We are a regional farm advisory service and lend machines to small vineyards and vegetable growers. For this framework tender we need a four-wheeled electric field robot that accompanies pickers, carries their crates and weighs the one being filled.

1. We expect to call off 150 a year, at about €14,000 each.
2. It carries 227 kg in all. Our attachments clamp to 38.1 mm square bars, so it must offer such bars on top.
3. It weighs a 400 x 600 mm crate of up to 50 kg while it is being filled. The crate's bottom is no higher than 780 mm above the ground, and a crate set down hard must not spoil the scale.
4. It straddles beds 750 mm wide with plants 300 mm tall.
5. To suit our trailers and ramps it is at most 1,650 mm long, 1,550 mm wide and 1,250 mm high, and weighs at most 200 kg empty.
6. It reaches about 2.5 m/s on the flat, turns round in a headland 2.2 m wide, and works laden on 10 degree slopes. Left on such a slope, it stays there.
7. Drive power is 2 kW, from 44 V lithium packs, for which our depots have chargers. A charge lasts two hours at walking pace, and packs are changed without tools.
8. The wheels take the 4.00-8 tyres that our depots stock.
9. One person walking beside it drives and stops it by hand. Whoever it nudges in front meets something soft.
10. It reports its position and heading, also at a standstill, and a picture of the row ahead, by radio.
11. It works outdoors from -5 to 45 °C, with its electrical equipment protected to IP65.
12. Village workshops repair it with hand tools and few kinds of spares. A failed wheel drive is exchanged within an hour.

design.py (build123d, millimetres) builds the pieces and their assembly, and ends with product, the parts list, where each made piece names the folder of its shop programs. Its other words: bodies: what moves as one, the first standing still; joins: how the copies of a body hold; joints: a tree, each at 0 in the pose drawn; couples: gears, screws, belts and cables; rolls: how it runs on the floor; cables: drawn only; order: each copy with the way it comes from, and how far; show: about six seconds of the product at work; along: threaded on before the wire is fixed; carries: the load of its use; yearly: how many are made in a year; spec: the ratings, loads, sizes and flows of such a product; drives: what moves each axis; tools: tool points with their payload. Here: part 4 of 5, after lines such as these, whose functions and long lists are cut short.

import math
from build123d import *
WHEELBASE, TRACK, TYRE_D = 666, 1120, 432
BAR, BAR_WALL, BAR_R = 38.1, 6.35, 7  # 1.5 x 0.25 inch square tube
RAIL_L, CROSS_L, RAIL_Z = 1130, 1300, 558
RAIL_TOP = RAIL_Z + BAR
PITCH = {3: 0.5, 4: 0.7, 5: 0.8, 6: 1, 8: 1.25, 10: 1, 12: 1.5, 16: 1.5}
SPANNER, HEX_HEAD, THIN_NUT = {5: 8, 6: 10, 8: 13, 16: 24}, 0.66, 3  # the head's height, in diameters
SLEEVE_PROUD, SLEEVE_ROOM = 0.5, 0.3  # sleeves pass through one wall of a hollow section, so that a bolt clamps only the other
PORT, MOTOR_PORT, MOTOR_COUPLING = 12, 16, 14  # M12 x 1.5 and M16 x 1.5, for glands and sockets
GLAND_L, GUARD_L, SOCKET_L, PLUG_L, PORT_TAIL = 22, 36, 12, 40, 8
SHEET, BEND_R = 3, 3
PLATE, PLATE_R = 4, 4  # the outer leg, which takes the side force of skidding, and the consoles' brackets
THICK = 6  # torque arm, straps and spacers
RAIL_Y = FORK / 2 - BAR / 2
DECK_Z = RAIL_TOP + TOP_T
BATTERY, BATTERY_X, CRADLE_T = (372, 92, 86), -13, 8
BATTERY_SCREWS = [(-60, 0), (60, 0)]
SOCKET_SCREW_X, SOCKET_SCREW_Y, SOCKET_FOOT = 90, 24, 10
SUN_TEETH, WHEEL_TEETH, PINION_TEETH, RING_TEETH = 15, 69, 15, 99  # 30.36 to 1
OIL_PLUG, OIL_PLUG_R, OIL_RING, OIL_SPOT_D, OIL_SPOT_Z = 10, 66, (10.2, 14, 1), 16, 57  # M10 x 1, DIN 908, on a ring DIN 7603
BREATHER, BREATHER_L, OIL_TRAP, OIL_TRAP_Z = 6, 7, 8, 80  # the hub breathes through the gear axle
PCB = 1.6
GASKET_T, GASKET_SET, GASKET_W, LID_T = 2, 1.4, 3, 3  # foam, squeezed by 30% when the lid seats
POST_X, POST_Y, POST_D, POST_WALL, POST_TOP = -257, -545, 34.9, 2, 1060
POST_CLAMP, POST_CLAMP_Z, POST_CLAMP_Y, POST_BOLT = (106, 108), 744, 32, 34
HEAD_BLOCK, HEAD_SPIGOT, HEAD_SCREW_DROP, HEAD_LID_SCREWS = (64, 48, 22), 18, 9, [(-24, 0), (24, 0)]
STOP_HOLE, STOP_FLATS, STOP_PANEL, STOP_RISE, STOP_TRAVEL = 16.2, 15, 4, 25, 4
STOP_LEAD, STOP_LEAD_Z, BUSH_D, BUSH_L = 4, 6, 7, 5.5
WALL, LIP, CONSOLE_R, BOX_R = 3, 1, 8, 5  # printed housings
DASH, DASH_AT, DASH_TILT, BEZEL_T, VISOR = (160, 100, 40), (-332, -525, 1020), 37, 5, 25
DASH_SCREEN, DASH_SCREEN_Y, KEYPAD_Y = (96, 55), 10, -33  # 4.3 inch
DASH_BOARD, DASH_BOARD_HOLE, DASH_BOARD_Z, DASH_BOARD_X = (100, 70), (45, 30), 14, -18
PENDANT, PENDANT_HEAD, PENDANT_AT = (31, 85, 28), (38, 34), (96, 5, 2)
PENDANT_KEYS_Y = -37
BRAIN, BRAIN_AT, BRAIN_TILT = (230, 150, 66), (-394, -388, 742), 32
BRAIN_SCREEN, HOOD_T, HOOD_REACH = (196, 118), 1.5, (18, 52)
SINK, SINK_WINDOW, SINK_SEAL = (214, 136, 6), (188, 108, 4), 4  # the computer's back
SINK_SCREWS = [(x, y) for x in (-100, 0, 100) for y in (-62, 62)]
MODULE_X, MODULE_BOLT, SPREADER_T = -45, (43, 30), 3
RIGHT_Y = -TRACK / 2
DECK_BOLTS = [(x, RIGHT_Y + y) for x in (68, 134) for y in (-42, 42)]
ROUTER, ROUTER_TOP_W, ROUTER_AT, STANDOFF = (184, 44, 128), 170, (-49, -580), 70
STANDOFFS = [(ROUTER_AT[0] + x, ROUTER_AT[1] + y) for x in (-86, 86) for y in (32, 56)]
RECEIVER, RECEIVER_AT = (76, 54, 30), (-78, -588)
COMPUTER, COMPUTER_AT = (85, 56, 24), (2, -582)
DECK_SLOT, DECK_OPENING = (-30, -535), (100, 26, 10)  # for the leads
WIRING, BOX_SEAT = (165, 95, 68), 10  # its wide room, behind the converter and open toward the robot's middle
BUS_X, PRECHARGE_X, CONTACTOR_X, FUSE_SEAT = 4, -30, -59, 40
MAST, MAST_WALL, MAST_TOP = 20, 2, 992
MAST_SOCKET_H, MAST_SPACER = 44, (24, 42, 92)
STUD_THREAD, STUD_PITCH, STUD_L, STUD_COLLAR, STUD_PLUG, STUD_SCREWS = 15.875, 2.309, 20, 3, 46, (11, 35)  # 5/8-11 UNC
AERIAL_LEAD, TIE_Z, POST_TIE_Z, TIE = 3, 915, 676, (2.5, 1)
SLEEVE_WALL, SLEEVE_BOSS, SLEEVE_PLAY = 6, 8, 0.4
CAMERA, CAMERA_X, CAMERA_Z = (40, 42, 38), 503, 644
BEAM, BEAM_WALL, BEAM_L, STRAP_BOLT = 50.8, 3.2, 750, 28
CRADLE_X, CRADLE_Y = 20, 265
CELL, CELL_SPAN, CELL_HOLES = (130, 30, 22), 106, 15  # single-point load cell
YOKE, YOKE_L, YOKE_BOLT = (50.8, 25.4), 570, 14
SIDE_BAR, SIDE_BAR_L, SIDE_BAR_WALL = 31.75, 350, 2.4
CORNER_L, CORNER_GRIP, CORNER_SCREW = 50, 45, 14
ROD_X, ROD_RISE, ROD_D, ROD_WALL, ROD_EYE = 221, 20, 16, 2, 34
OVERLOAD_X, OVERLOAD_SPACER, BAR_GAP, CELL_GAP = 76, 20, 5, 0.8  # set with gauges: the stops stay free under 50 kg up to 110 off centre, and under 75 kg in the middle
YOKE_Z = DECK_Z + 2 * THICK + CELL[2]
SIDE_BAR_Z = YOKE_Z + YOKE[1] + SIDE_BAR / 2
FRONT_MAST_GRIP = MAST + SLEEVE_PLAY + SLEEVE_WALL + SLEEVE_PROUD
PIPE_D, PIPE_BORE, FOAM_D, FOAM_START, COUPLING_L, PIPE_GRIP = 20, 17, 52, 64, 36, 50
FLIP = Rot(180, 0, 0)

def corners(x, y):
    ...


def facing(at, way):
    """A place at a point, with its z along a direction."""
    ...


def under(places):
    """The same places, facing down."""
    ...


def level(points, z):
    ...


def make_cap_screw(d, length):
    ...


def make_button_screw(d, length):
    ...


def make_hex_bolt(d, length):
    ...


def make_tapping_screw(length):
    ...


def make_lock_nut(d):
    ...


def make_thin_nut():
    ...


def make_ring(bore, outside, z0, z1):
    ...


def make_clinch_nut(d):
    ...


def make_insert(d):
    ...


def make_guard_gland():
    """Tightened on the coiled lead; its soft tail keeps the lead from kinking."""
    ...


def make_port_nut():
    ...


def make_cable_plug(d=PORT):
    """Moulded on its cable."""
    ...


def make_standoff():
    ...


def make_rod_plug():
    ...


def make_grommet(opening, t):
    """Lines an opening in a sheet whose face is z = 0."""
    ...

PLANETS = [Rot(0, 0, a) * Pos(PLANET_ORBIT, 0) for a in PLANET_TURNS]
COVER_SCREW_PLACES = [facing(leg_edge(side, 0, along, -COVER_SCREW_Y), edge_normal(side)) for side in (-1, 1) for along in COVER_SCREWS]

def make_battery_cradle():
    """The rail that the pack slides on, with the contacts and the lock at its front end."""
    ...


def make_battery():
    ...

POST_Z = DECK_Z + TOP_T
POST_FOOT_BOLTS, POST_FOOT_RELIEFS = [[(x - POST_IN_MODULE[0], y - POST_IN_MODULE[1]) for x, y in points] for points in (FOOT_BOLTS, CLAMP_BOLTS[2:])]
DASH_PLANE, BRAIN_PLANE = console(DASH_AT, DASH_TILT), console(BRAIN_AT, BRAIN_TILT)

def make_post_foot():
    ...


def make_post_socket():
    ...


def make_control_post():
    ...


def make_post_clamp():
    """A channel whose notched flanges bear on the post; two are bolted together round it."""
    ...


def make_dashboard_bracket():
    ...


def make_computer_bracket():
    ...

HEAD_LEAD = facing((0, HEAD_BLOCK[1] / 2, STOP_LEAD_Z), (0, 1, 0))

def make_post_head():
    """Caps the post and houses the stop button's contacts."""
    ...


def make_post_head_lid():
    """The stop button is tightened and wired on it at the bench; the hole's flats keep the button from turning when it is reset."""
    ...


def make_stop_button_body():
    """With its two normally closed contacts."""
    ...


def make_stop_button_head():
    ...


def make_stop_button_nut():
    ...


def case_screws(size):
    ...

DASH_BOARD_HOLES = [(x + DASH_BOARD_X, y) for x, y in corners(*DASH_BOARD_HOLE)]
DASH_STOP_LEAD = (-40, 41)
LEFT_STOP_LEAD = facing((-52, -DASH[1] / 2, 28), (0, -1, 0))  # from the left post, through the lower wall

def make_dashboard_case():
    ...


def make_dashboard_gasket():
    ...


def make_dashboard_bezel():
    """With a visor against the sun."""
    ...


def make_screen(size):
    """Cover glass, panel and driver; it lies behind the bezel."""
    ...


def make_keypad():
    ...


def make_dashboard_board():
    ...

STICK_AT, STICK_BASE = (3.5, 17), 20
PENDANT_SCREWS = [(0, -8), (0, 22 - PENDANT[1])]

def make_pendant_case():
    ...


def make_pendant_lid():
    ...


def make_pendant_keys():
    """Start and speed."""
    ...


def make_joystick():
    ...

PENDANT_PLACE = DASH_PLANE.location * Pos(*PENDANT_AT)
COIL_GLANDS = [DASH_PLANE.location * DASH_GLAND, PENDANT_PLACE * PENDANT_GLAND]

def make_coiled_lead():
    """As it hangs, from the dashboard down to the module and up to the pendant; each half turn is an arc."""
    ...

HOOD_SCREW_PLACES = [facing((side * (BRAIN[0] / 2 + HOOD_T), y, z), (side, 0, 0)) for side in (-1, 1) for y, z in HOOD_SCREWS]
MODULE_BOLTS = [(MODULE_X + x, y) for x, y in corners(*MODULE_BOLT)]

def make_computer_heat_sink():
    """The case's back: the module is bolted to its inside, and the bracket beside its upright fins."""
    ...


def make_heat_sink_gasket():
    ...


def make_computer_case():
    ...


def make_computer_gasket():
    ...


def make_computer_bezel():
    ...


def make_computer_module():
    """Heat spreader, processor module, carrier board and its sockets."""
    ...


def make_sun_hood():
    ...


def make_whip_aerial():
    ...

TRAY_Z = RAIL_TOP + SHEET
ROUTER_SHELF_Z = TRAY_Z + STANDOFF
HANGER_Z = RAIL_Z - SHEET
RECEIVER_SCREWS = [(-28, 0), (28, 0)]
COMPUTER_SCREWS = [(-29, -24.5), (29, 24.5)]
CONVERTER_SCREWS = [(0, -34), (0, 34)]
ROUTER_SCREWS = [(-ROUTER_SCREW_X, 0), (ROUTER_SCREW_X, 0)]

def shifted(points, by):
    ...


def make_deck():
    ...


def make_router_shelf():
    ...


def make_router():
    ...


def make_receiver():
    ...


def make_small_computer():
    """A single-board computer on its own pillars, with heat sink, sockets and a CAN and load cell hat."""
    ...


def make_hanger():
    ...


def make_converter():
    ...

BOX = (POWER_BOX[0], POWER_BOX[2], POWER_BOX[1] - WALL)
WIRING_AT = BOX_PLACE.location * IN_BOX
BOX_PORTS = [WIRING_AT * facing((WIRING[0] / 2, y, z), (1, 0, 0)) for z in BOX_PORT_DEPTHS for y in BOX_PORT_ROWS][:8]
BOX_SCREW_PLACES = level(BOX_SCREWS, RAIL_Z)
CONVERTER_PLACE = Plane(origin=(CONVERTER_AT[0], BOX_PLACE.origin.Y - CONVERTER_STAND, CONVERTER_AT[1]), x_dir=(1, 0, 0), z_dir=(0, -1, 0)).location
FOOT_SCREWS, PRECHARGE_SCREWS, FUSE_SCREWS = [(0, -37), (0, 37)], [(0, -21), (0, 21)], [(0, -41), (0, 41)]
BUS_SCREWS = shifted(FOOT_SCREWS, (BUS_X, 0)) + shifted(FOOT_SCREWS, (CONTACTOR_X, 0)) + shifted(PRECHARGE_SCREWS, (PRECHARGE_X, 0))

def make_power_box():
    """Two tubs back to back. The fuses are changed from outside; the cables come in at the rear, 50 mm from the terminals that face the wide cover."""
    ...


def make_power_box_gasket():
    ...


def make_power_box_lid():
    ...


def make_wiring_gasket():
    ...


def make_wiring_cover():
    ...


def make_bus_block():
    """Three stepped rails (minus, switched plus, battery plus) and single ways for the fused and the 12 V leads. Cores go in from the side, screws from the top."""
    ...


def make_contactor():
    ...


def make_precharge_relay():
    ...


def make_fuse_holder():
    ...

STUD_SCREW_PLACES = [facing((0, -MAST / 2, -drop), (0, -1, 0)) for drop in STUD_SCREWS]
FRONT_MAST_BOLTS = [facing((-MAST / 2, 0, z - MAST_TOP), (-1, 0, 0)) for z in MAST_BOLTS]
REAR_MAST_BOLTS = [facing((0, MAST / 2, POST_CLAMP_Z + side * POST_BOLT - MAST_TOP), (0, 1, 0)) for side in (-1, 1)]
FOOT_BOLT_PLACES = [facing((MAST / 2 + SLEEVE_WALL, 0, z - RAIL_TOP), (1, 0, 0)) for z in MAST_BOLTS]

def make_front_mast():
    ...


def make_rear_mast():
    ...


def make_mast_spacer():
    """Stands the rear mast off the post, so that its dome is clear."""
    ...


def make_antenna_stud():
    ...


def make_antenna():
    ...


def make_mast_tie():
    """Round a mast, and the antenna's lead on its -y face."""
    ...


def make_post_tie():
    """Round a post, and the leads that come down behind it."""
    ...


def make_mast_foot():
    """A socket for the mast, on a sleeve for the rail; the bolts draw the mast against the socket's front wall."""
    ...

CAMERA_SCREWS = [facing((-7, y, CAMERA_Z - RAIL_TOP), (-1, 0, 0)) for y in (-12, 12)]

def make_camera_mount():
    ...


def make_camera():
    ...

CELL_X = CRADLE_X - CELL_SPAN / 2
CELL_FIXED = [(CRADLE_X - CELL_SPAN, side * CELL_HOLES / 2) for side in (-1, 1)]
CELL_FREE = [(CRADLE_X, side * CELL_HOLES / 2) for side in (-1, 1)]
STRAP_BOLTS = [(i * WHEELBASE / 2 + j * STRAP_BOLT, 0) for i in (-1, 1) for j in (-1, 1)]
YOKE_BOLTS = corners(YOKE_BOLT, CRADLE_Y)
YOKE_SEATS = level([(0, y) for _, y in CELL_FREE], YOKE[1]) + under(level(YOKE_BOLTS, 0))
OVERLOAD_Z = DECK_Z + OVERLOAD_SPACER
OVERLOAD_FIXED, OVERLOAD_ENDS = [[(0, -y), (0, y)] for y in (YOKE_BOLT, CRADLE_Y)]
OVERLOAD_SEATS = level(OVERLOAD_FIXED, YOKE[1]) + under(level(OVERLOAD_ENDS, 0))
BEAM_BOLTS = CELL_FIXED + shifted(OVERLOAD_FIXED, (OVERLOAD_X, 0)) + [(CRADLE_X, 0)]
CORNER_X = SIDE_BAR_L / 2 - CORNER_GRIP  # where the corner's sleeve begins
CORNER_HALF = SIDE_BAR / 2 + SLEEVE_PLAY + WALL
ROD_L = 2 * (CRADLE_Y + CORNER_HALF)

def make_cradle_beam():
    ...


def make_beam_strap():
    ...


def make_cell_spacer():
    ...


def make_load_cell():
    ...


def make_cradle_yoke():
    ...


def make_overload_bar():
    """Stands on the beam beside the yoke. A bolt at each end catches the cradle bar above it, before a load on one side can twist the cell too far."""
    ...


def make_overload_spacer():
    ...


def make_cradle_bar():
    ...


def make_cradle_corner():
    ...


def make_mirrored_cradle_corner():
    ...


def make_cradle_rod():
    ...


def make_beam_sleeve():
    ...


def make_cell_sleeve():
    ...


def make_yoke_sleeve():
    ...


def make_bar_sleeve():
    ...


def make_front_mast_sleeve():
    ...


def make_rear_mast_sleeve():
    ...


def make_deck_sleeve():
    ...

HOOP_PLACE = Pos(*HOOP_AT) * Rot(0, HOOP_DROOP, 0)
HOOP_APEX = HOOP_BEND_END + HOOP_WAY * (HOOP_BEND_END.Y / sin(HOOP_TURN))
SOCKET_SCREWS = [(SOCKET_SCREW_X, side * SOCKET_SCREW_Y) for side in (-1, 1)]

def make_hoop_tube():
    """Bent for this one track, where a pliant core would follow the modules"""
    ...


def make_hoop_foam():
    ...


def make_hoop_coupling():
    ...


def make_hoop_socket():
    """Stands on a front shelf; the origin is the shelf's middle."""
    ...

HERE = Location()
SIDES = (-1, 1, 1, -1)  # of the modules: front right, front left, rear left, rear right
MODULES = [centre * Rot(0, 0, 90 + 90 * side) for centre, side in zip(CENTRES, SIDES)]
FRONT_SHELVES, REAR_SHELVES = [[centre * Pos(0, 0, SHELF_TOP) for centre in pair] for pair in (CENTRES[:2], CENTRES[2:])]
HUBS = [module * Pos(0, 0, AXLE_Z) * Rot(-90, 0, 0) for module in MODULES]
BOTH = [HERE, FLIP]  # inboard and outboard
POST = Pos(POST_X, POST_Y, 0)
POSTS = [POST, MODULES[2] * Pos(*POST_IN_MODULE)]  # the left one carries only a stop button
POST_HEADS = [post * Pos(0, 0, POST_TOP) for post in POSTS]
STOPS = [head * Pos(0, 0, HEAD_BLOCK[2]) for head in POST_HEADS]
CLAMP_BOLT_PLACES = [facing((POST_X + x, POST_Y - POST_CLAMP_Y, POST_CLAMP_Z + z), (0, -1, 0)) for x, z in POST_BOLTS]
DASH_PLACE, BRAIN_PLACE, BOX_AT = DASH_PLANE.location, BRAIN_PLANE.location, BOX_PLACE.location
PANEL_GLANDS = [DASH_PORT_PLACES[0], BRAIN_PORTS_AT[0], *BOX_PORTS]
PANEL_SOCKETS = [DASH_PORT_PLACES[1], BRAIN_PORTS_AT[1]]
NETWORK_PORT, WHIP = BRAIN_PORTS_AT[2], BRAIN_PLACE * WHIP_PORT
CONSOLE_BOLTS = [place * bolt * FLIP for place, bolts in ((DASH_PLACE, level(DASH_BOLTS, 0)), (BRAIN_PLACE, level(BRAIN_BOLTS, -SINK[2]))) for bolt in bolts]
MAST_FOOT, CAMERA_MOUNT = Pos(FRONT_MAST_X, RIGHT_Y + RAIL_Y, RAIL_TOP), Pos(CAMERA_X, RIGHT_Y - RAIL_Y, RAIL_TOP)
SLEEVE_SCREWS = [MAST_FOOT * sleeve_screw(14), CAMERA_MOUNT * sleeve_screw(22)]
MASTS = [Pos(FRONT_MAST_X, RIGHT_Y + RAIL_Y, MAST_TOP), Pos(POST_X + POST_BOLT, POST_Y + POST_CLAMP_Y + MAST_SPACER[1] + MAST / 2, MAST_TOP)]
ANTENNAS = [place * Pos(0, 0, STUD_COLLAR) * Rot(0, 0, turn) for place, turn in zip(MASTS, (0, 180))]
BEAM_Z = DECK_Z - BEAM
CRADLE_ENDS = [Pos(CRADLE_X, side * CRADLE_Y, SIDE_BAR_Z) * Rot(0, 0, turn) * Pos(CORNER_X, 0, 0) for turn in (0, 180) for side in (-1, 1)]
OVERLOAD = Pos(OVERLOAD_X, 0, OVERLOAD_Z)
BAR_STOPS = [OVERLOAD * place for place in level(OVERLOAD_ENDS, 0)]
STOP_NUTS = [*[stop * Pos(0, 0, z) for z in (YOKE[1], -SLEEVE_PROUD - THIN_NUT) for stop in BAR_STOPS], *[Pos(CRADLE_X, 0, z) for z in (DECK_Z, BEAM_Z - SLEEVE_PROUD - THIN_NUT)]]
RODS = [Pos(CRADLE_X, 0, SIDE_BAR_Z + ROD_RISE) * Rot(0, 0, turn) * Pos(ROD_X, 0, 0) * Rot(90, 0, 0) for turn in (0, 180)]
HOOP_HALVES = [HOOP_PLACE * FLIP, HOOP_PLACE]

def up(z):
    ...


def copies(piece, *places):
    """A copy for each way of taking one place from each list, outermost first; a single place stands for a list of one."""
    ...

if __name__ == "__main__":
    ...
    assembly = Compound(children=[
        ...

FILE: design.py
        NETWORK_PORT * up(SOCKET_L) * make_cable_plug(),  # Network plug-1
        *copies(make_port_nut(), [*PANEL_GLANDS, *PANEL_SOCKETS, NETWORK_PORT, *COIL_GLANDS, WHIP], up(-WALL) * FLIP),  # Port nut
        *copies(make_battery_cradle(), REAR_SHELVES),  # Battery cradle
        *copies(make_button_screw(5, 10), REAR_SHELVES, under(level(BATTERY_SCREWS, -SHEET))),  # Battery cradle screw
        *copies(make_battery(), REAR_SHELVES, Pos(BATTERY_X, 0, CRADLE_T)),  # Battery

        *copies(make_post_foot(), POSTS, up(DECK_Z)),  # Post foot
        *copies(make_cap_screw(8, 16), POSTS, level(POST_FOOT_BOLTS, POST_Z)),  # Post foot bolt
        *copies(make_post_socket(), POSTS, up(POST_Z)),  # Post socket
        *copies(make_control_post(), POSTS, up(POST_Z)),  # Control post
        make_dashboard_bracket(),  # Dashboard bracket-1
        *copies(make_post_clamp(), POST * up(POST_CLAMP_Z), [Rot(0, 0, 180), HERE]),  # Post clamp
        make_computer_bracket(),  # Computer bracket-1
        *copies(make_ring(8.4, 16, 0, 1.6), CLAMP_BOLT_PLACES),  # Post clamp washer
        *copies(make_hex_bolt(8, 80), CLAMP_BOLT_PLACES[:2], up(1.6)),  # Bracket bolt
        *copies(make_hex_bolt(8, 140), CLAMP_BOLT_PLACES[2:], up(1.6)),  # Rear mast bolt
        *copies(make_lock_nut(8), under([bolt * up(-2 * POST_CLAMP_Y - grip) for bolt, grip in zip(CLAMP_BOLT_PLACES, [PLATE] * 2 + [MAST_SPACER[1] + MAST + SLEEVE_PROUD] * 2)])),  # Post clamp nut
        *copies(make_post_head(), POST_HEADS),  # Post head
        *copies(make_tapping_screw(6.5), POST_HEADS, facing((0, POST_D / 2, -HEAD_SCREW_DROP), (0, 1, 0))),  # Post head screw
        *copies(make_post_head_lid(), STOPS),  # Post head lid
        *copies(make_tapping_screw(13), STOPS, level(HEAD_LID_SCREWS, 0)),  # Head lid screw
        *copies(make_stop_button_body(), STOPS),  # Stop button body
        *copies(make_stop_button_head(), STOPS),  # Stop button head
        *copies(make_stop_button_nut(), STOPS),  # Stop button nut
        DASH_PLACE * make_dashboard_case(),  # Dashboard case-1
        *copies(make_insert(5), CONSOLE_BOLTS[:2]),  # Console insert
        *copies(make_button_screw(5, 10), CONSOLE_BOLTS, up(PLATE)),  # Console screw
        DASH_PLACE * Pos(DASH_BOARD_X, 0, DASH_BOARD_Z) * make_dashboard_board(),  # Dashboard board-1
        *copies(make_tapping_screw(9.5), DASH_PLACE, level(DASH_BOARD_HOLES, DASH_BOARD_Z + PCB)),  # Dashboard board screw
        *copies(make_ring(STOP_LEAD, BUSH_D, -BUSH_L, 0), [POST_HEADS[0] * HEAD_LEAD, DASH_PLACE * Pos(*DASH_STOP_LEAD) * FLIP, POST_HEADS[1] * HEAD_LEAD, DASH_PLACE * LEFT_STOP_LEAD]),  # Stop lead bush
        DASH_PLACE * up(DASH[2] - GASKET_SET) * make_dashboard_gasket(),  # Dashboard gasket-1
        DASH_PLACE * up(DASH[2]) * make_dashboard_bezel(),  # Dashboard bezel-1
        DASH_PLACE * Pos(0, DASH_SCREEN_Y, DASH[2]) * make_screen(DASH_SCREEN),  # Dashboard screen-1
        DASH_PLACE * Pos(0, KEYPAD_Y, DASH[2] + BEZEL_T) * make_keypad(),  # Keypad-1
        *copies(make_tapping_screw(16), DASH_PLACE, level(case_screws(DASH), DASH[2] + BEZEL_T)),  # Dashboard screw
        PENDANT_PLACE * make_pendant_case(),  # Pendant case-1
        PENDANT_PLACE * Pos(*STICK_AT, PENDANT[2]) * make_joystick(),  # Joystick-1
        PENDANT_PLACE * up(PENDANT[2]) * make_pendant_lid(),  # Pendant lid-1
        PENDANT_PLACE * Pos(0, PENDANT_KEYS_Y, PENDANT[2] + WALL) * make_pendant_keys(),  # Pendant keys-1
        *copies(make_tapping_screw(13), PENDANT_PLACE, level(PENDANT_SCREWS, PENDANT[2] + WALL)),  # Pendant screw
        make_coiled_lead(),  # Coiled lead-1
        *copies(make_guard_gland(), COIL_GLANDS),  # Guard gland
        BRAIN_PLACE * make_computer_case(),  # Computer case-1
        BRAIN_PLACE * up(GASKET_SET - GASKET_T) * make_heat_sink_gasket(),  # Heat sink gasket-1
        BRAIN_PLACE * make_computer_heat_sink(),  # Computer heat sink-1
        *copies(make_tapping_screw(16), BRAIN_PLACE, under(level(SINK_SCREWS, -SINK[2]))),  # Heat sink screw
        BRAIN_PLACE * Pos(MODULE_X, 0) * make_computer_module(),  # Computer module-1
        *copies(make_cap_screw(4, 8), BRAIN_PLACE, level(MODULE_BOLTS, SPREADER_T)),  # Computer module screw
        BRAIN_PLACE * up(BRAIN[2] - GASKET_SET) * make_computer_gasket(),  # Computer gasket-1
        BRAIN_PLACE * up(BRAIN[2]) * make_computer_bezel(),  # Computer bezel-1
        BRAIN_PLACE * up(BRAIN[2]) * make_screen(BRAIN_SCREEN),  # Touch screen-1
        *copies(make_tapping_screw(16), BRAIN_PLACE, level(case_screws(BRAIN), BRAIN[2] + BEZEL_T)),  # Computer screw
        BRAIN_PLACE * make_sun_hood(),  # Sun hood-1
        *copies(make_tapping_screw(9.5), BRAIN_PLACE, HOOD_SCREW_PLACES),  # Hood screw
        WHIP * make_whip_aerial(),  # Whip aerial-1

        up(RAIL_TOP) * make_deck(),  # Deck-1
        up(HANGER_Z) * make_hanger(),  # Hanger-1
        Pos(*DECK_SLOT, TRAY_Z) * make_grommet(DECK_OPENING, SHEET),  # Deck grommet-1
        *copies(make_cap_screw(6, 50), level(DECK_BOLTS, TRAY_Z)),  # Deck bolt
        *copies(make_clinch_nut(6), under(level(DECK_BOLTS, HANGER_Z))),  # Deck nut
        *copies(make_deck_sleeve(), level(DECK_BOLTS, RAIL_Z)),  # Deck sleeve
        *copies(make_standoff(), level(STANDOFFS, TRAY_Z)),  # Standoff
        *copies(make_button_screw(5, 10), under(level(STANDOFFS, RAIL_TOP)) + level(STANDOFFS, ROUTER_SHELF_Z + SHEET)),  # Standoff screw
        Pos(*ROUTER_AT, ROUTER_SHELF_Z) * make_router_shelf(),  # Router shelf-1
        Pos(*ROUTER_AT, ROUTER_SHELF_Z + SHEET) * make_router(),  # Router-1
        *copies(make_button_screw(4, 10), Pos(*ROUTER_AT), under(level(ROUTER_SCREWS, ROUTER_SHELF_Z))),  # Router screw
        Pos(*RECEIVER_AT, TRAY_Z) * make_receiver(),  # Satellite receiver-1
        Pos(*COMPUTER_AT, TRAY_Z) * make_small_computer(),  # Deck computer-1
        *copies(make_cap_screw(3, 8), under(level(shifted(RECEIVER_SCREWS, RECEIVER_AT) + shifted(COMPUTER_SCREWS, COMPUTER_AT), RAIL_TOP))),  # Deck screw
        CONVERTER_PLACE * make_converter(),  # Converter-1
        *copies(make_cap_screw(4, 10), CONVERTER_PLACE, level(CONVERTER_SCREWS, 3)),  # Converter screw
        *copies(make_insert(4), CONVERTER_PLACE, level(CONVERTER_SCREWS, 0)),  # Converter insert
        BOX_AT * make_power_box(),  # Power box-1
        *copies(make_tapping_screw(13), BOX_SCREW_PLACES),  # Power box screw
        WIRING_AT * Pos(BUS_X, 0, BOX_SEAT) * make_bus_block(),  # Bus block-1
        WIRING_AT * Pos(CONTACTOR_X, 0, BOX_SEAT) * make_contactor(),  # Contactor-1
        WIRING_AT * Pos(PRECHARGE_X, 0, BOX_SEAT) * make_precharge_relay(),  # Precharge relay-1
        BOX_AT * up(FUSE_SEAT) * make_fuse_holder(),  # Fuse holder-1
        *copies(make_tapping_screw(9.5), [WIRING_AT * p for p in level(BUS_SCREWS, BOX_SEAT + 2)] + [BOX_AT * p for p in level(FUSE_SCREWS, FUSE_SEAT + 2)]),  # Bus screw
        WIRING_AT * up(WIRING[2] - GASKET_SET) * make_wiring_gasket(),  # Wiring gasket-1
        WIRING_AT * up(WIRING[2]) * make_wiring_cover(),  # Wiring cover-1
        *copies(make_tapping_screw(13), WIRING_AT, level(case_screws(WIRING), WIRING[2] + LID_T)),  # Wiring cover screw
        BOX_AT * up(BOX[2] - GASKET_SET) * make_power_box_gasket(),  # Power box gasket-1
        BOX_AT * up(BOX[2]) * make_power_box_lid(),  # Power box lid-1
        *copies(make_tapping_screw(13), BOX_AT, level(case_screws(BOX), BOX[2] + WALL)),  # Box lid screw

        MAST_FOOT * make_mast_foot(),  # Mast foot-1
        CAMERA_MOUNT * make_camera_mount(),  # Camera mount-1
        *copies(make_insert(6), SLEEVE_SCREWS),  # Sleeve insert
        *copies(make_cap_screw(6, 10), SLEEVE_SCREWS, up(10 - SLEEVE_BOSS - SLEEVE_PLAY)),  # Sleeve screw
        Pos(CAMERA_X, RIGHT_Y - RAIL_Y, CAMERA_Z) * make_camera(),  # Camera-1
        *copies(make_button_screw(4, 12), CAMERA_MOUNT, CAMERA_SCREWS),  # Camera screw
        MASTS[0] * make_front_mast(),  # Front mast-1
        POST * Pos(POST_BOLT, POST_CLAMP_Y, POST_CLAMP_Z) * make_mast_spacer(),  # Mast spacer-1
        MASTS[1] * make_rear_mast(),  # Rear mast-1
        *copies(make_front_mast_sleeve(), MASTS[0], FRONT_MAST_BOLTS, up(MAST_WALL - MAST)),  # Front mast sleeve
        *copies(make_rear_mast_sleeve(), MASTS[1], REAR_MAST_BOLTS, up(MAST_WALL - MAST)),  # Rear mast sleeve
        *copies(make_cap_screw(5, 40), MAST_FOOT, FOOT_BOLT_PLACES),  # Front mast bolt
        *copies(make_lock_nut(5), MAST_FOOT, FOOT_BOLT_PLACES, up(-SLEEVE_WALL - FRONT_MAST_GRIP) * FLIP),  # Front mast nut
        *copies(make_antenna_stud(), MASTS),  # Antenna stud
        *copies(make_button_screw(5, 12), MASTS, STUD_SCREW_PLACES),  # Stud screw
        *copies(make_antenna(), ANTENNAS),  # Antenna
        *copies(make_mast_tie(), [MASTS[0], MASTS[1] * Rot(0, 0, -90)], up(TIE_Z - MAST_TOP)),  # Mast tie
        *copies(make_post_tie(), POSTS, up(POST_TIE_Z)),  # Post tie

        up(BEAM_Z) * make_cradle_beam(),  # Cradle beam-1
        *copies(make_beam_sleeve(), level(STRAP_BOLTS, BEAM_Z - SLEEVE_PROUD)),  # Beam sleeve
        *copies(make_cell_sleeve(), level(BEAM_BOLTS, BEAM_Z - SLEEVE_PROUD)),  # Cell sleeve
        *copies(make_beam_strap(), level([(-WHEELBASE / 2, 0), (WHEELBASE / 2, 0)], DECK_Z + BAR)),  # Beam strap
        *copies(make_hex_bolt(8, 110), level(STRAP_BOLTS, DECK_Z + BAR + THICK)),  # Strap bolt
        *copies(make_lock_nut(8), under(level(STRAP_BOLTS, BEAM_Z - SLEEVE_PROUD))),  # Strap nut
        *copies(make_cell_spacer(), [Pos(CRADLE_X - CELL_SPAN, 0, DECK_Z), Pos(CRADLE_X, 0, YOKE_Z - THICK)]),  # Cell spacer
        Pos(CELL_X, 0, DECK_Z + THICK) * make_load_cell(),  # Load cell-1
        *copies(make_cap_screw(6, 70), under(level(CELL_FIXED, BEAM_Z - SLEEVE_PROUD))),  # Cell bolt
        Pos(CRADLE_X, 0, YOKE_Z) * make_cradle_yoke(),  # Cradle yoke-1
        *copies(make_yoke_sleeve(), [Pos(CRADLE_X, 0, YOKE_Z) * p for p in YOKE_SEATS] + [OVERLOAD * p for p in OVERLOAD_SEATS], up(BEAM_WALL - YOKE[1])),  # Yoke sleeve
        *copies(make_cap_screw(6, 50), level(CELL_FREE, YOKE_Z + YOKE[1] + SLEEVE_PROUD)),  # Yoke bolt
        *copies(make_cradle_bar(), level([(CRADLE_X, -CRADLE_Y), (CRADLE_X, CRADLE_Y)], YOKE_Z + YOKE[1])),  # Cradle bar
        *copies(make_bar_sleeve(), Pos(CRADLE_X, 0, 0), level(YOKE_BOLTS, YOKE_Z + YOKE[1] + SIDE_BAR_WALL)),  # Bar sleeve
        *copies(make_button_screw(6, 70), Pos(CRADLE_X, 0, 0), level(YOKE_BOLTS, SIDE_BAR_Z + SIDE_BAR / 2 + SLEEVE_PROUD)),  # Cradle bolt
        *copies(make_lock_nut(6), Pos(CRADLE_X, 0, 0), under(level(YOKE_BOLTS, YOKE_Z - SLEEVE_PROUD))),  # Cradle nut
        Pos(OVERLOAD_X, 0, DECK_Z) * make_overload_spacer(),  # Overload spacer-1
        OVERLOAD * make_overload_bar(),  # Overload bar-1
        *copies(make_cap_screw(6, 110), OVERLOAD, level(OVERLOAD_FIXED, YOKE[1] + SLEEVE_PROUD)),  # Overload bar bolt
        *copies(make_lock_nut(6), Pos(OVERLOAD_X, 0, 0), under(level(OVERLOAD_FIXED, BEAM_Z - SLEEVE_PROUD))),  # Overload bar nut
        *copies(make_hex_bolt(6, 45), BAR_STOPS, up(YOKE_Z + YOKE[1] - BAR_GAP - 6 * HEX_HEAD - OVERLOAD_Z)),  # Bar stop bolt
        Pos(CRADLE_X, 0, DECK_Z + THICK - CELL_GAP - 70) * FLIP * make_hex_bolt(6, 70),  # Cell stop bolt-1
        *copies(make_thin_nut(), STOP_NUTS),  # Stop bolt nut
        *copies(make_cradle_corner(), CRADLE_ENDS[1:3]),  # Cradle corner
        *copies(make_mirrored_cradle_corner(), CRADLE_ENDS[::3]),  # Mirrored cradle corner
        *copies(make_tapping_screw(9.5), CRADLE_ENDS, Pos(CORNER_SCREW, 0, -CORNER_HALF) * FLIP),  # Corner screw
        *copies(make_cradle_rod(), RODS),  # Cradle rod
        *copies(make_rod_plug(), RODS, BOTH, up(ROD_L / 2)),  # Rod plug
        *copies(make_tapping_screw(16), CRADLE_ENDS, facing((ROD_X - CORNER_X + ROD_EYE / 2, 0, ROD_RISE), (1, 0, 0))),  # Rod screw

        *copies(make_hoop_socket(), FRONT_SHELVES),  # Hoop socket
        *copies(make_button_screw(5, 20), FRONT_SHELVES, level(SOCKET_SCREWS, SOCKET_FOOT)),  # Hoop socket screw
        *copies(make_lock_nut(5), FRONT_SHELVES, under(level(SOCKET_SCREWS, -SHEET))),  # Hoop socket nut
        *copies(make_hoop_tube(), HOOP_HALVES),  # Hoop tube
        *copies(make_hoop_foam(), HOOP_HALVES),  # Hoop foam
        HOOP_PLACE * Pos(HOOP_APEX.X, 0, 0) * make_hoop_coupling(),  # Hoop coupling-1
        *copies(make_tapping_screw(13), HOOP_PLACE, level([(PIPE_GRIP / 2, -TRACK / 2), (PIPE_GRIP / 2, TRACK / 2)], 16)),  # Hoop screw
    ])


# ================================================================ product
STEEL, STRONG_STEEL = "mild steel S235", "structural steel S355"
ALLOY, SHEET_ALLOY, TUBE_ALLOY, NYLON = "aluminium 6061-T6", "aluminium 5052-H32", "aluminium 6063-T6", "PA12"
CREAM, GREY, BLACK, BLACK_NYLON = "#ddd5c6 paint", "#6d7273 paint", "#1c1c1e paint", "#1d1d1f plastic"
WHEELS = ("front right", "front left", "rear left", "rear right")
X, Y, Z = Vector(1, 0, 0), Vector(0, 1, 0), Vector(0, 0, 1)


def made(material, finish, *names):
    return {name: {"folder": name.lower().replace(" ", "_"), "material": material, "finish": finish} for name in names}


def standard(size, *names, **more):
    plated = {"finish": "zinc flake"} if size.startswith(("ISO", "TAPPING")) else {}
    return {name: {"bought": size, **plated, **more} for name in names}


def unit(sold_as, material, finish, grams, *threads):
    return {"bought": sold_as, "material": material, "finish": finish, "grams": grams, **({"threads": list(threads)} if threads else {})}


def thread(d, start, end, male=False, pitch=None):
    return {"male": male, "d": d, "pitch": pitch or PITCH[d], "from": list(start), "to": list(end)}


def taps(d, points, depth):
    return [thread(d, (x, y, 0), (x, y, depth)) for x, y in points]


def connector(name, kind, tail=PORT, coupling=PORT):
    return {f"{name} socket": unit(f"panel socket {kind}, IP67, with flying leads", "brass", "nickel", tail + 2,
                                   thread(tail, (0, 0, 0), (0, 0, -PORT_TAIL), True), thread(coupling, (0, 0, SOCKET_L), (0, 0, 3), pitch=1)),
            f"{name} plug": unit(f"cable plug {kind}, IP67, moulded", "PA6", "black plastic", coupling + 4, thread(coupling, (0, 0, 0), (0, 0, -8.5), True, 1))}


MOTOR = "frameless brushless motor 100 x 15, 48 V, 2.4 N m at 21 A, peak 5.2 N m at 45 A, 3400 rpm, Hall sensors, thermistor"
PACK = "lithium-ion battery pack 44 V 15 Ah with protection board, thermistor, 30 A fuse, switch and locking cradle"
STOP_BUTTON = "low emergency stop switch for a 16 mm hole, IP65, 30 mm mushroom, twist release, 2 NC"
# Machine screws that have no lock nut, and the axle nuts, go on with medium thread lock; it is kept off ABS and ASA.
# Torques: axle nuts 80 N m, rail bolts 8 N m, hat screws 6 N m.
PIECES = {
    **made(STRONG_STEEL, CREAM, "Top plate", "Outer leg", "Inner leg"),
    **made(SHEET_ALLOY, CREAM, "Module cover"),
    **made(STEEL, BLACK, "Hat clamp"),
    **made(STRONG_STEEL, BLACK, "Shelf", "Post foot", "Post clamp", "Computer bracket"),
    **made(ALLOY, BLACK, "Rail clamp"),

    **made(STEEL, GREY, "Side rail", "Cross bar", "Post socket", "Control post"),
    **made(STRONG_STEEL, GREY, "Dashboard bracket"),
    **made(STRONG_STEEL, "zinc steel", "Beam strap", "Torque arm plate"),
    **made(STEEL, "zinc steel", "Axle washer"),
    **made("alloy steel 42CrMo4", "zinc steel", "Torque arm"),
    **made("alloy steel 42CrMo4", "blackened steel", "Gear axle", "Cable axle"),
    **made("alloy steel 42CrMo4", "steel", "Ring gear"),
    **made("case-hardening steel 16MnCr5", "steel", "Sun shaft", "Planet shaft"),
    **made("free-cutting steel 11SMnPb30", "steel", "Rotor hub", "Rotor spacer", "Planet hub"),
    **made("PA6-GF30", "#e8e2cf plastic", "Planet wheel"),
    **made(ALLOY, "aluminium", "Planet carrier", "Motor housing", "Motor lid", "Controller case", "Antenna stud", "Front mast", "Rear mast", "Hoop tube"),
    **made(ALLOY, "black aluminium", "Rim barrel"),
    **made("aluminium A356", BLACK, "Hub cover"),
    **made(SHEET_ALLOY, "aluminium", "Controller lid", "Cell spacer", "Overload spacer"),
    **made(TUBE_ALLOY, "black aluminium", "Computer heat sink"),
    **made(SHEET_ALLOY, BLACK, "Deck", "Hanger", "Router shelf", "Wiring cover"),
    **made(SHEET_ALLOY, "#cdbfa8 paint", "Sun hood"),
    **made("foam", "black rubber", "Controller gasket", "Dashboard gasket", "Computer gasket", "Heat sink gasket", "Power box gasket", "Wiring gasket"),  # closed-cell EPDM
    **made("FR4", "green", "Drive board", "Dashboard board"),
    **made(TUBE_ALLOY, "aluminium", "Cradle beam", "Cradle yoke", "Cradle bar", "Overload bar",
           "Beam sleeve", "Cell sleeve", "Yoke sleeve", "Bar sleeve", "Front mast sleeve", "Rear mast sleeve", "Deck sleeve"),
    **made(TUBE_ALLOY, "#e3dcbc paint", "Cradle rod"),
    **made(NYLON, BLACK_NYLON, "Post head", "Post head lid", "Dashboard case", "Dashboard bezel", "Pendant case", "Pendant lid", "Power box", "Mast foot", "Mast spacer",
           "Camera mount", "Hoop coupling"),
    **made("ASA", BLACK_NYLON, "Cradle corner", "Mirrored cradle corner", "Hoop socket"),
    **made("ASA", "#d3d8da paint", "Computer case"),
    **made(SHEET_ALLOY, "#d3d8da paint", "Computer bezel"),
    **made(NYLON, "#ddd5c6 plastic", "Power box lid"),

    **standard("ISO4762 M3x5", "Drive board screw"),
    **standard("ISO4762 M3x8", "Deck screw"),
    **standard("ISO4762 M4x6", "Resistor screw"),
    **standard("ISO4762 M4x8", "Computer module screw"),
    **standard("ISO4762 M4x10", "Converter screw"),
    **standard("ISO4762 M4x35", "Controller screw"),
    **standard("ISO4762 M5x40", "Front mast bolt"),
    **standard("ISO4762 M6x10", "Sleeve screw"),
    **standard("ISO4762 M6x12", "Gear axle screw"),
    **standard("ISO4762 M6x16", "Hub screw", finish="black zinc flake"),
    **standard("ISO4762 M6x50", "Deck bolt", "Yoke bolt"),
    **standard("ISO4762 M6x70", "Cell bolt"),
    **standard("ISO4762 M6x110", "Overload bar bolt"),
    **standard("ISO4762 M8x16", "Post foot bolt"),
    **standard("ISO4762 M8x50", "Rail bolt"),
    **standard("ISO7380 M4x10", "Router screw"),
    **standard("ISO7380 M4x12", "Camera screw"),
    **standard("ISO7380 M5x10", "Console screw", "Standoff screw", "Battery cradle screw"),
    **standard("ISO7380 M5x12", "Stud screw", finish="black zinc flake"),
    **standard("ISO7380 M5x20", "Hoop socket screw"),
    **standard("ISO7380 M6x12", "Leg screw"),
    **standard("ISO7380 M6x70", "Cradle bolt"),
    **standard("ISO7380 M8x25", "Torque arm bolt"),
    **standard("ISO10642 M4x8", "Cover screw"),
    **standard("ISO10642 M6x12", "Cable axle screw"),
    **standard("ISO10642 M6x65", "Core bolt"),
    **standard("ISO10642 M8x16", "Hat screw"),
    **standard("ISO4017 M6x45", "Bar stop bolt"),
    **standard("ISO4017 M6x70", "Cell stop bolt"),
    **standard("ISO4017 M8x80", "Bracket bolt"),
    **standard("ISO4017 M8x140", "Rear mast bolt"),
    **standard("ISO4017 M8x110", "Strap bolt"),
    **standard("ISO7089 M8", "Post clamp washer"),
    **standard("ISO7040 M5", "Front mast nut", "Hoop socket nut"),
    **standard("ISO7040 M6", "Cradle nut", "Overload bar nut"),
    **standard("ISO7040 M8", "Post clamp nut", "Strap nut", "Torque arm nut"),
    **standard("ISO4032 M16x1.5", "Axle nut"),
    **standard("ISO4035 M6", "Stop bolt nut"),
    "Dowel": {"bought": "ISO2338 4x10"},
    **standard("TAPPING 3.5x6.5", "Post head screw"),
    **standard("TAPPING 3.5x9.5", "Dashboard board screw", "Hood screw", "Bus screw", "Corner screw"),
    **standard("TAPPING 3.5x13", "Pendant screw", "Power box screw", "Box lid screw", "Wiring cover screw", "Head lid screw", "Hoop screw"),
    **standard("TAPPING 3.5x16", "Dashboard screw", "Computer screw", "Heat sink screw", "Rod screw"),
    **standard("CLINCH M4", "Cover nut"),
    **standard("CLINCH M6", "Shelf nut", "Deck nut"),
    **standard("INSERT M4x8", "Converter insert"),
    **standard("INSERT M5x8", "Console insert"),
    **standard("INSERT M6x8", "Sleeve insert"),
    **standard("GLAND M12", "Cable gland", finish="black plastic"),
    **standard("ORING 165x2", "Hub O-ring", material="rubber NBR", finish="black rubber"),
    **standard("BEARING 6005", "Wheel bearing inner ring", "Wheel bearing outer ring"),
    **standard("BEARING 6001", "Rotor bearing inner ring", "Rotor bearing outer ring"),
    **standard("BEARING 6200", "Planet bearing inner ring", "Planet bearing outer ring"),
    **standard("BEARING 608", "Tail bearing inner ring", "Tail bearing outer ring"),

    "Motor stator": unit(MOTOR + ", stator", "electrical steel M270-35A", "steel", 310),
    "Motor windings": unit(MOTOR + ", stator", "copper", "copper", 210),
    "Hall sensor board": unit(MOTOR + ", stator", "FR4", "green plastic", 6),
    "Motor rotor": unit(MOTOR + ", magnet rotor", "steel", "nickel", 175),
    "Rotor key": unit("parallel key DIN6885 A 4 x 4 x 8, steel C45", "steel", "steel", 0.9),
    "Planet key": unit("parallel key DIN6885 A 3 x 3 x 14, steel C45", "steel", "steel", 0.9),
    "Rotor circlip": unit("shaft circlip DIN 471 12 x 1, groove 11.5 x 1.1", "spring steel", "blackened steel", 0.5) | {"flexible": True},
    "Planet circlip": unit("shaft circlip DIN 471 8 x 0.8, groove 7.6 x 0.9", "spring steel", "blackened steel", 0.2) | {"flexible": True},
    "Bearing circlip": unit("bore circlip DIN 472 28 x 1.2, groove 29.4 x 1.3", "spring steel", "blackened steel", 1.8) | {"flexible": True},
    "Wheel seal": unit("rotary shaft seal 25 x 40 x 7, type AS, nbr", "rubber NBR", "black rubber", 12),
    "Oil plug": unit("screw plug DIN908 M10x1, steel, hexagon socket 5", STEEL, "black zinc flake", 7.3, thread(OIL_PLUG, (0, 0, -1.5), (0, 0, -8), True)),
    "Oil plug ring": unit("flat sealing ring DIN 7603 10 x 14 x 1, aluminium, for M10", "aluminium", "aluminium", 0.2),
    "Breather": unit("screw-in membrane vent M6 with its seal, oil-repellent, IP67", "PA6", "black plastic", 0.5, thread(BREATHER, (0, 0, 0), (0, 0, -BREATHER_L), True)),
    "Seat washer": unit("heavy washer DIN 7349 17 x 40 x 6, steel", "steel", "zinc steel", 48),
    "Tyre": unit("tractor tread tyre 4.00-8, 4 ply", "rubber", "#161616 rubber", 3600),
    "Inner tube": unit("inner tube 4.00-8 with bent valve", "rubber", "black rubber", 430),
    "Bar plug": unit("square tube plug for 1.5 x 0.25 inch tube", "LDPE", "black plastic", 7),
    "Rod plug": unit("round tube plug for 16 x 2 tube", "LDPE", "black plastic", 0.7),
    "Window grommet": unit("edge grommet for 4 mm sheet, 116 x 30", "rubber EPDM", "black rubber", 4),
    "Lead grommet": unit("split edge grommet for 4 mm sheet, 24 x 24", "rubber EPDM", "black rubber", 1),
    "Deck grommet": unit("edge grommet for 3 mm sheet, 100 x 26", "rubber EPDM", "black rubber", 3),
    "Guard gland": unit("cable gland M12x1.5 with bend guard, IP68, for 3 to 6.5 mm", "PA6", "black plastic", 5, thread(PORT, (0, 0, 0), (0, 0, -PORT_TAIL), True)),
    "Mast tie": unit("cable tie 2.5 x 100", "PA6", "black plastic", 0.3) | {"flexible": True},
    "Post tie": unit("cable tie 2.5 x 200", "PA6", "white plastic", 0.6) | {"flexible": True},
    "Stop lead bush": unit("sealing bush for a 4 mm cable, 7 across", "rubber EPDM", "black rubber", 0.2),
    "Lead bush": unit("sealing bush for an 8 mm cable, 13 across", "rubber NBR", "black rubber", 0.6),
    "Thermal pad": unit("thermal gap pad 60 x 26 x 4.5, 3 W/mK", "silicone", "grey rubber", 16),
    **connector("CAN", "M12 A, 5 contacts"),
    **connector("Network", "M12 D, 4 contacts, Ethernet"),
    **connector("Power", "M12 L, 4 contacts, 63 V 16 A each"),
    **connector("Brake", "M12 T, 4 contacts, 63 V 12 A each"),
    **connector("Motor", "for a hub motor, 3 contacts of 25 A (45 A peak) and 6 for signals", MOTOR_PORT, MOTOR_COUPLING),
    "Port nut": unit("hex lock nut M12x1.5, 15 across flats, 2.8 high", "brass", "nickel", 2.3, thread(PORT, (0, 0, 0), (0, 0, 2.8))),
    "Brake resistor": unit("braking resistor 1.2 ohm 150 W in an aluminium case 215 x 40 x 20, IP65, with its lead", "aluminium", "aluminium", 280),
    "Battery": unit(PACK, "ABS", "#202123 plastic", 4100),
    "Battery cradle": unit(PACK, "ABS", "#202123 plastic", 380, *taps(5, BATTERY_SCREWS, CRADLE_T)),
    "Stop button body": unit(STOP_BUTTON, "PA6", "black plastic", 10, thread(16, (0, 0, -9.5), (0, 0, -0.5), True, 1)),
    "Stop button head": unit(STOP_BUTTON, "PA6", "#c8102e plastic", 6),
    "Stop button nut": unit(STOP_BUTTON, "PA6", "grey plastic", 1.5, thread(16, (0, 0, -STOP_PANEL - 4), (0, 0, -STOP_PANEL), pitch=1)),
    "Dashboard screen": unit("TFT display module 4.3 inch, SPI, 3.3 V 0.8 W", "glass", "#14181c plastic", 70),
    "Touch screen": unit("touch display module 9 inch, 12 V 5 W", "glass", "#14181c plastic", 290),
    "Keypad": unit("membrane keypad, 5 keys, self-adhesive", "PET", "dark grey plastic", 4),
    "Pendant keys": unit("membrane keypad, 2 keys, self-adhesive", "PET", "dark grey plastic", 1.5),
    "Joystick": unit("two-axis Hall thumb joystick with sealing boot, 3.3 V", "PA6", "black plastic", 22),
    "Coiled lead": unit("coiled cable, 6 x 0.14 mm2, PUR", "TPU", "#141414 rubber", 110),
    "Computer module": unit("embedded computer module with carrier board and heat spreader, CAN, Ethernet, 12 V 15 W", "aluminium", "blackened steel", 240),
    "Whip aerial": unit("whip aerial 2.4 GHz, sealed, on an M12 stud, with its lead", "TPU", "black plastic", 22, thread(PORT, (0, 0, 0), (0, 0, -PORT_TAIL), True)),
    "Standoff": unit("hexagon standoff M5 x 70, female both ends", "aluminium", "black paint", 9, *taps(5, [(0, 0)], 12), thread(5, (0, 0, STANDOFF), (0, 0, STANDOFF - 12))),
    "Router": unit("wireless router, 12 V 8 W", "ABS", "#eeeeee plastic", 480, *taps(4, ROUTER_SCREWS, 10)),
    "Satellite receiver": unit("RTK satellite receiver for two antennas, USB, 5 V 1.5 W", "aluminium", "black paint", 120, *taps(3, RECEIVER_SCREWS, 8)),
    "Deck computer": unit("single-board computer with CAN and load cell hat, 12 V 8 W", "FR4", "#2b3a2e plastic", 95, *taps(3, COMPUTER_SCREWS, 7)),
    "Converter": unit("sealed DC converter 48 V to 12 V, 120 W, IP65, short-circuit proof", "aluminium", "aluminium", 310),
    "Bus block": unit("distribution block, three rails of 100 A and single ways, 60 V", "PA6", "grey plastic", 190),
    "Fuse holder": unit("fuse holder with five blade fuses, 58 V, 4 x 25 A and 5 A", "PA6", "black plastic", 60),
    "Contactor": unit("DC contactor 60 V 100 A with auxiliary contact, coil 12 V 4 W", "PA6", "black plastic", 190),
    "Precharge relay": unit("precharge relay 60 V 10 A with 22 ohm PTC resistor, coil 12 V 1 W", "PA6", "black plastic", 35),
    "Camera": unit("stereo camera, IP65, USB, 5 V 2 W", "aluminium", "#e6dfcf paint", 65, *[thread(4, (0, y, 0), (8, y, 0)) for y in (-12, 12)]),
    "Antenna": unit("multi-band satellite antenna, IP65, 5/8-11 UNC, TNC", "ASA", "#f1f1ee plastic", 330, thread(STUD_THREAD, (0, 0, 0), (0, 0, STUD_L + 3), pitch=STUD_PITCH)),
    "Load cell": unit("single-point load cell 100 kg, 2 mV/V, IP65", "aluminium", "aluminium", 180, *taps(6, corners(CELL_SPAN / 2, CELL_HOLES / 2), CELL[2])),
    "Hoop foam": unit("polyethylene foam tube 52 x 20", "foam", "#f2527f rubber", 64),
}


def of(name, k=0, each=1):
    """The copies of a piece in the k-th set of so many."""
    return [f"{name}-{k * each + n + 1}" for n in range(each)]


def one(name, k=0):
    return f"{name}-{k + 1}"


def some(name, *numbers):
    return [f"{name}-{n}" for n in numbers]


def pairs(first, second, how):
    return [[a, b, how] for a, b in zip(first, second * len(first) if len(second) == 1 else second)]


def planet_bearings(n):
    return [one(f"{name} bearing inner ring", n) for name in ("Planet", "Tail")]


# Of the "press" joins, the tyres' beads are held by air, the wheel bearings' inner rings are a push fit, the inserts are melted in,
# the glands' seals are squeezed onto the coiled lead by their caps, and the grommets and the hoop's foam grip only by their own spring
# Of the "glue" joins, the screens lie on foam tape, the pendant's lid in sealant, and the thermal pads only cling
BODIES, JOINTS, COUPLES, JOINS = {"frame": []}, [], [], []
for k, wheel in enumerate(WHEELS):
    BODIES[f"{wheel} wheel"] = [*[one(name, k) for name in ("Tyre", "Inner tube", "Rim barrel", "Ring gear")], *of("Hub screw", k, 12),
                                *[copy for name in ("Hub cover", "Wheel bearing outer ring", "Wheel seal", "Hub O-ring", "Oil plug", "Oil plug ring") for copy in of(name, k, 2)]]
    BODIES[f"{wheel} rotor"] = [*[one(name, k) for name in ("Sun shaft", "Rotor hub", "Motor rotor", "Rotor spacer", "Rotor key", "Rotor circlip")], *of("Rotor bearing inner ring", k, 2)]
    JOINTS += [{"name": f"{wheel} {body}", "type": "hinge", "on": "frame", "moves": f"{wheel} {body}", "at": HUBS[k].position, "axis": Y} for body in ("wheel", "rotor")]
    for j, spot in enumerate(PLANETS):
        planet, n = f"{wheel} planet {j + 1}", 3 * k + j
        BODIES[planet] = [*[one(f"Planet {part}", n) for part in ("shaft", "hub", "wheel", "key", "circlip")], *planet_bearings(n)]
        JOINTS.append({"name": planet, "type": "hinge", "on": "frame", "moves": planet, "at": (HUBS[k] * spot).position, "axis": Y})
        COUPLES.append({"follows": planet, "drive": f"{wheel} wheel", "ratio": RING_TEETH / PINION_TEETH, "between": [one("Planet shaft", n), one("Ring gear", k)]})
        JOINS += [[one("Planet wheel", n), one("Planet hub", n), "overmould"], *pairs(planet_bearings(n), of("Planet shaft", n), "press")]
    COUPLES.append({"follows": f"{wheel} rotor", "drive": f"{wheel} planet 1", "ratio": -WHEEL_TEETH / SUN_TEETH, "between": [one("Sun shaft", k), one("Planet wheel", 3 * k)]})
    JOINS += [[one(a, k), one(b, k), how] for a, b, how in (
        ("Outer leg", "Top plate", "weld"), ("Inner leg", "Top plate", "weld"), ("Motor stator", "Motor housing", "glue"), ("Motor rotor", "Rotor hub", "glue"),
        ("Thermal pad", "Controller case", "glue"), ("Ring gear", "Rim barrel", "press"), ("Tyre", "Rim barrel", "press"),
        ("Window grommet", "Outer leg", "press"), ("Lead grommet", "Outer leg", "press"), ("Lead bush", "Cable axle", "press"))]
    JOINS += [[one("Cross bar", k // 2), one("Hat clamp", k), "clamp"],
              *[[rail, clamp, "clamp"] for rail in of("Side rail", SIDES[k] > 0, 2) for clamp in of("Rail clamp", k, 2)]]
    JOINS += [*pairs(of("Wheel bearing outer ring", k, 2), of("Hub cover", k, 2), "press"), *pairs(of("Wheel seal", k, 2), of("Hub cover", k, 2), "press"),
              *pairs(of("Wheel bearing inner ring", k, 2), [one("Gear axle", k), one("Cable axle", k)], "press"),
              *pairs(of("Rotor bearing inner ring", k, 2), of("Sun shaft", k), "press"), *pairs(of("Cover nut", k, 4), of("Module cover", k), "press"),
              *pairs(of("Shelf nut", k, 4), of("Shelf", k), "press"),
              *pairs(of("Dowel", k, 4), [one(name, k) for name in ("Planet carrier", "Motor housing", "Gear axle", "Cable axle")], "press")]
for k, side in enumerate(("left", "right")):
    BODIES[f"{side} battery"] = of("Battery", k)
    JOINTS.append({"name": f"{side} battery", "type": "slide", "on": "frame", "moves": f"{side} battery", "at": REAR_SHELVES[k].position, "axis": -X, "range": [0, BATTERY[0]],
                   "comes_out": True, "holds_by": [one("Battery", k), one("Battery cradle", k)]})
for k, button in enumerate(("stop button", "left stop button")):
    BODIES[button] = of("Stop button head", k)
    JOINTS.append({"name": button, "type": "slide", "on": "frame", "moves": button, "at": STOPS[k].position, "axis": -Z, "range": [0, STOP_TRAVEL],
                   "holds_by": [one("Stop button head", k), one("Stop button body", k)]})
JOINS += [
    *pairs(of("Bar plug", 0, 12), [bar for bar in of("Side rail", 0, 4) + of("Cross bar", 0, 2) for _ in BOTH], "press"),
    *pairs(of("Rod plug", 0, 4), some("Cradle rod", 1, 1, 2, 2), "press"),
    *pairs(of("Post socket", 0, 2), of("Post foot", 0, 2), "weld"), *pairs(of("Control post", 0, 2), of("Post socket", 0, 2), "weld"), ["Dashboard bracket-1", "Control post-1", "weld"],
    *pairs(of("Console insert", 0, 2), of("Dashboard case"), "press"), *pairs(of("Converter insert", 0, 2), of("Power box"), "press"),
    *pairs(of("Sleeve insert", 0, 2), ["Mast foot-1", "Camera mount-1"], "press"),
    ["Dashboard screen-1", "Dashboard bezel-1", "glue"], ["Keypad-1", "Dashboard bezel-1", "glue"], ["Touch screen-1", "Computer bezel-1", "glue"],
    ["Pendant case-1", "Dashboard case-1", "rests"], *pairs(of("Guard gland", 0, 2), of("Coiled lead"), "press"),
    ["Pendant keys-1", "Pendant lid-1", "glue"], ["Pendant lid-1", "Pendant case-1", "glue"],
    *pairs(of("Stop lead bush", 0, 4), ["Post head-1", "Dashboard case-1", "Post head-2", "Dashboard case-1"], "press"), *pairs(of("Deck nut", 0, 4), of("Hanger"), "press"),
    ["Deck grommet-1", "Deck-1", "press"], *pairs(of("Mast tie", 0, 2), ["Front mast-1", "Rear mast-1"], "tie"), *pairs(of("Post tie", 0, 2), of("Control post", 0, 2), "tie"),
    *pairs(of("Hoop foam", 0, 2), of("Hoop tube", 0, 2), "press"), *pairs(of("Hoop tube", 0, 2), of("Hoop coupling"), "glue"),
]


# ---------------------------------------------------------------- order of assembly
def put(names, way=None, travel=0):
    return {"put": [names] if isinstance(names, str) else names, **({"from": way, "travel": travel} if way else {})}


def group(name, *steps):
    return {"group": name, "steps": list(steps)}


def way_of(place, direction=Z):
    return (Rot(*place.orientation) * Pos(direction)).position


def bearing(name, *numbers):
    return some(f"{name} bearing inner ring", *numbers) + some(f"{name} bearing outer ring", *numbers)


def wheel_steps(k):
    inward, across = way_of(HUBS[k]), way_of(HUBS[k], X)
    out, name = -inward, WHEELS[k]
    planets, numbers = range(3 * k, 3 * k + 3), range(3 * k + 1, 3 * k + 4)
    carrier_dowel, lid_dowel, gear_axle_dowel, cable_axle_dowel = of("Dowel", k, 4)
    return [
        group(f"{name} sun", put(one("Sun shaft", k)), put(bearing("Rotor", 2 * k + 1), out, 40), put(bearing("Rotor", 2 * k + 2), out, 30),
              put(one("Rotor key", k), across, 12), put(one("Rotor spacer", k), out, 20)),
        group(f"{name} magnets", put(one("Rotor hub", k)), put(one("Motor rotor", k), inward, 25)),
        group(f"{name} motor", put(one("Motor housing", k)), put(lid_dowel, out, 10), put([one(part, k) for part in ("Motor stator", "Motor windings", "Hall sensor board")], out, 40),
              put(f"@{name} sun", out, 60), put(one("Bearing circlip", k), out, 30), put(f"@{name} magnets", out, 35), put(one("Rotor circlip", k), out, 15)),
        *[group(f"planet wheel {n + 1}", put(one("Planet hub", n)), put(one("Planet wheel", n), out, 14)) for n in planets],
        group(f"{name} gear axle", put(one("Gear axle", k)), put(gear_axle_dowel, out, 10)),
        group(f"{name} gears", put(one("Planet carrier", k)), put(carrier_dowel, out, 10), put(bearing("Planet", *numbers), inward, 12),
              put(of("Planet shaft", k, 3), inward, 45), put(f"@{name} gear axle", inward, 25), put(of("Gear axle screw", k, 6), out, 45),
              *[{"put": of("Planet key", n), "path": [way_of(HUBS[k] * place, X) * 2.5, out * 28]} for n, place in zip(planets, PLANETS)],
              *[put(f"@planet wheel {n + 1}", out, 30) for n in planets], put(bearing("Tail", *numbers), out, 12), put(of("Planet circlip", k, 3), out, 10)),
        group(f"{name} cable axle", put(one("Cable axle", k)), put(cable_axle_dowel, out, 10), put(one("Lead bush", k), inward, 30)),
        group(f"{name} lid", put(one("Motor lid", k)), put(f"@{name} cable axle", inward, 80), put(of("Cable axle screw", k, 6), out, 15)),
        group(f"{name} core", put(f"@{name} gears"), put(f"@{name} motor", out, 30), put(f"@{name} lid", out, 15), put(of("Core bolt", k, 6), out, 70)),
        group(f"{name} tyre", put(one("Tyre", k)), {"put": of("Inner tube", k), "in_place": "opened"}),  # tucked in flat and blown up last
        *[group(f"hub cover {2 * k + n}", put(one("Hub cover", 2 * k + n - 1)), put(bearing("Wheel", 2 * k + n), -side, 25), put(one("Wheel seal", 2 * k + n - 1), side, 12))
          for n, side in ((1, inward), (2, out))],
        group(f"{name} wheel", put(one("Rim barrel", k)), put(one("Ring gear", k), inward, 25), put(f"@{name} tyre", inward, 120), put(f"@{name} core", out, 180),
              *[step for n, side in ((2 * k, inward), (2 * k + 1, out)) for step in (
                  put(one("Hub O-ring", n), side, 80), put(f"@hub cover {n + 1}", side, 80), put(of("Hub screw", n, 6), side, 25),
                  put(one("Oil plug ring", n), side, 15), put(one("Oil plug", n), side, 20))],
              put(one("Breather", k), inward, 12), put(one("Seat washer", k), inward, 40), put(one("Torque arm", k), out, 35)),
    ]


def fork_steps(k):
    inward, along = way_of(MODULES[k], Y), way_of(MODULES[k], X)
    return group(f"{WHEELS[k]} fork", put(one("Top plate", k)), put(one("Outer leg", k), -inward, 20), put(one("Inner leg", k), inward, 20),
                 put(one("Rail clamp", 2 * k), -along, 50), put(one("Rail clamp", 2 * k + 1), along, 50),
                 put(of("Leg screw", 4 * k + 1, 2), inward, 15), put(of("Leg screw", 4 * k + 3, 2), -inward, 15))


def module_steps(k):
    """Shelf, wheel, controller and brake resistor go into a fork that stands on its rails."""
    inward = way_of(MODULES[k], Y)
    out, name = -inward, WHEELS[k]
    on_shelf = ([put(one("Hoop socket", k), X, 80), put(of("Hoop socket screw", k, 2), Z, 25), put(of("Hoop socket nut", k, 2), -Z, 10)] if k < 2 else
                [put([one("Battery cradle", k - 2), one("Battery", k - 2)], Z, 40), put(of("Battery cradle screw", k - 2, 2), -Z, 15)])
    return [
        group(f"{name} shelf", put(one("Shelf", k)), put(of("Shelf nut", 2 * k, 2)[:1] + of("Shelf nut", 2 * k + 1, 2)[:1], inward, 5),
              put(of("Shelf nut", 2 * k, 2)[1:] + of("Shelf nut", 2 * k + 1, 2)[1:], out, 5), *on_shelf),
        put(f"@{name} shelf", -Z, 350), put(of("Leg screw", 4 * k, 2), inward, 15), put(of("Leg screw", 4 * k + 2, 2), out, 15),
        *wheel_steps(k), put(f"@{name} wheel", -Z, 250), put(one("Torque arm plate", k), out, 10), put(one("Torque arm bolt", k), out, 30), put(one("Torque arm nut", k), inward, 12),
        *[put(one(part, 2 * k + n), side, 30) for part in ("Axle washer", "Axle nut") for n, side in enumerate((inward, out))],
        group(f"{name} controller", put(one("Controller case", k)), put(one("Thermal pad", k), out, 30), put(one("Drive board", k), out, 30), put(of("Drive board screw", k, 4), out, 30),
              put(one("Motor socket", k), -Z, 12), put([one("Power socket", k), one("Brake socket", k), *of("CAN socket", k, 2)], Z, 12)),
        put(f"@{name} controller", out, 45), put(one("Controller gasket", k), out, 20), put(one("Controller lid", k), out, 20), put(of("Controller screw", k, 4), out, 45),
        put(one("Brake resistor", k), out, 40), put(of("Resistor screw", k, 2), out, 25),
        put(one("Motor plug", k), -Z, 15), put([one("Power plug", k), one("Brake plug", k), *of("CAN plug", k, 2)], Z, 15), put([one("Window grommet", k), one("Lead grommet", k)], out, 10),
        group(f"{name} cover", put(one("Module cover", k)), *[put(one("Cover nut", 4 * k + n), -way_of(MODULES[k] * place), 5) for n, place in enumerate(COVER_SCREW_PLACES)]),
    ]


def side_steps(front, rear, rails):
    """Two forks slide on a pair of rails and are drawn up."""
    return [put(f"@{WHEELS[front]} fork"), put(some("Side rail", *rails), -X, 400), put(f"@{WHEELS[rear]} fork", -X, 450),
            put(of("Rail bolt", front, 4) + of("Rail bolt", rear, 4), -Z, 55)]


def panel_port(place, name, nut):
    return [put(name, way_of(place), 12), put(one("Port nut", nut), -way_of(place), 8)]


DASH_OUT, BRAIN_OUT, HOOP_OUT = DASH_PLANE.z_dir, BRAIN_PLANE.z_dir, way_of(HOOP_PLACE, X)
ORDER = [
    *[fork_steps(k) for k in range(4)],
    group("left side", *side_steps(1, 2, (3, 4))),
    *side_steps(0, 3, (1, 2)),
    put(of("Cross bar", 0, 2), Z, 50), put("@left side", -Z, 60), put(of("Hat clamp", 0, 4), Z, 50), put(of("Hat screw", 0, 16), Z, 50),
    *[step for k in range(4) for step in module_steps(k)],

    group("power box", put("Power box-1"), put(of("Converter insert", 0, 2), -Y, 10),
          *[step for n, place in enumerate(BOX_PORTS) for step in panel_port(place, one("Cable gland", 2 + n), 2 + n)],
          put(["Contactor-1", "Precharge relay-1", "Bus block-1"], Y, 70), put(of("Bus screw", 0, 6), Y, 70), put("Fuse holder-1", -Y, 60), put(some("Bus screw", 7, 8), -Y, 60),
          put("Converter-1", -Y, 20), put(of("Converter screw", 0, 2), -Y, 45)),
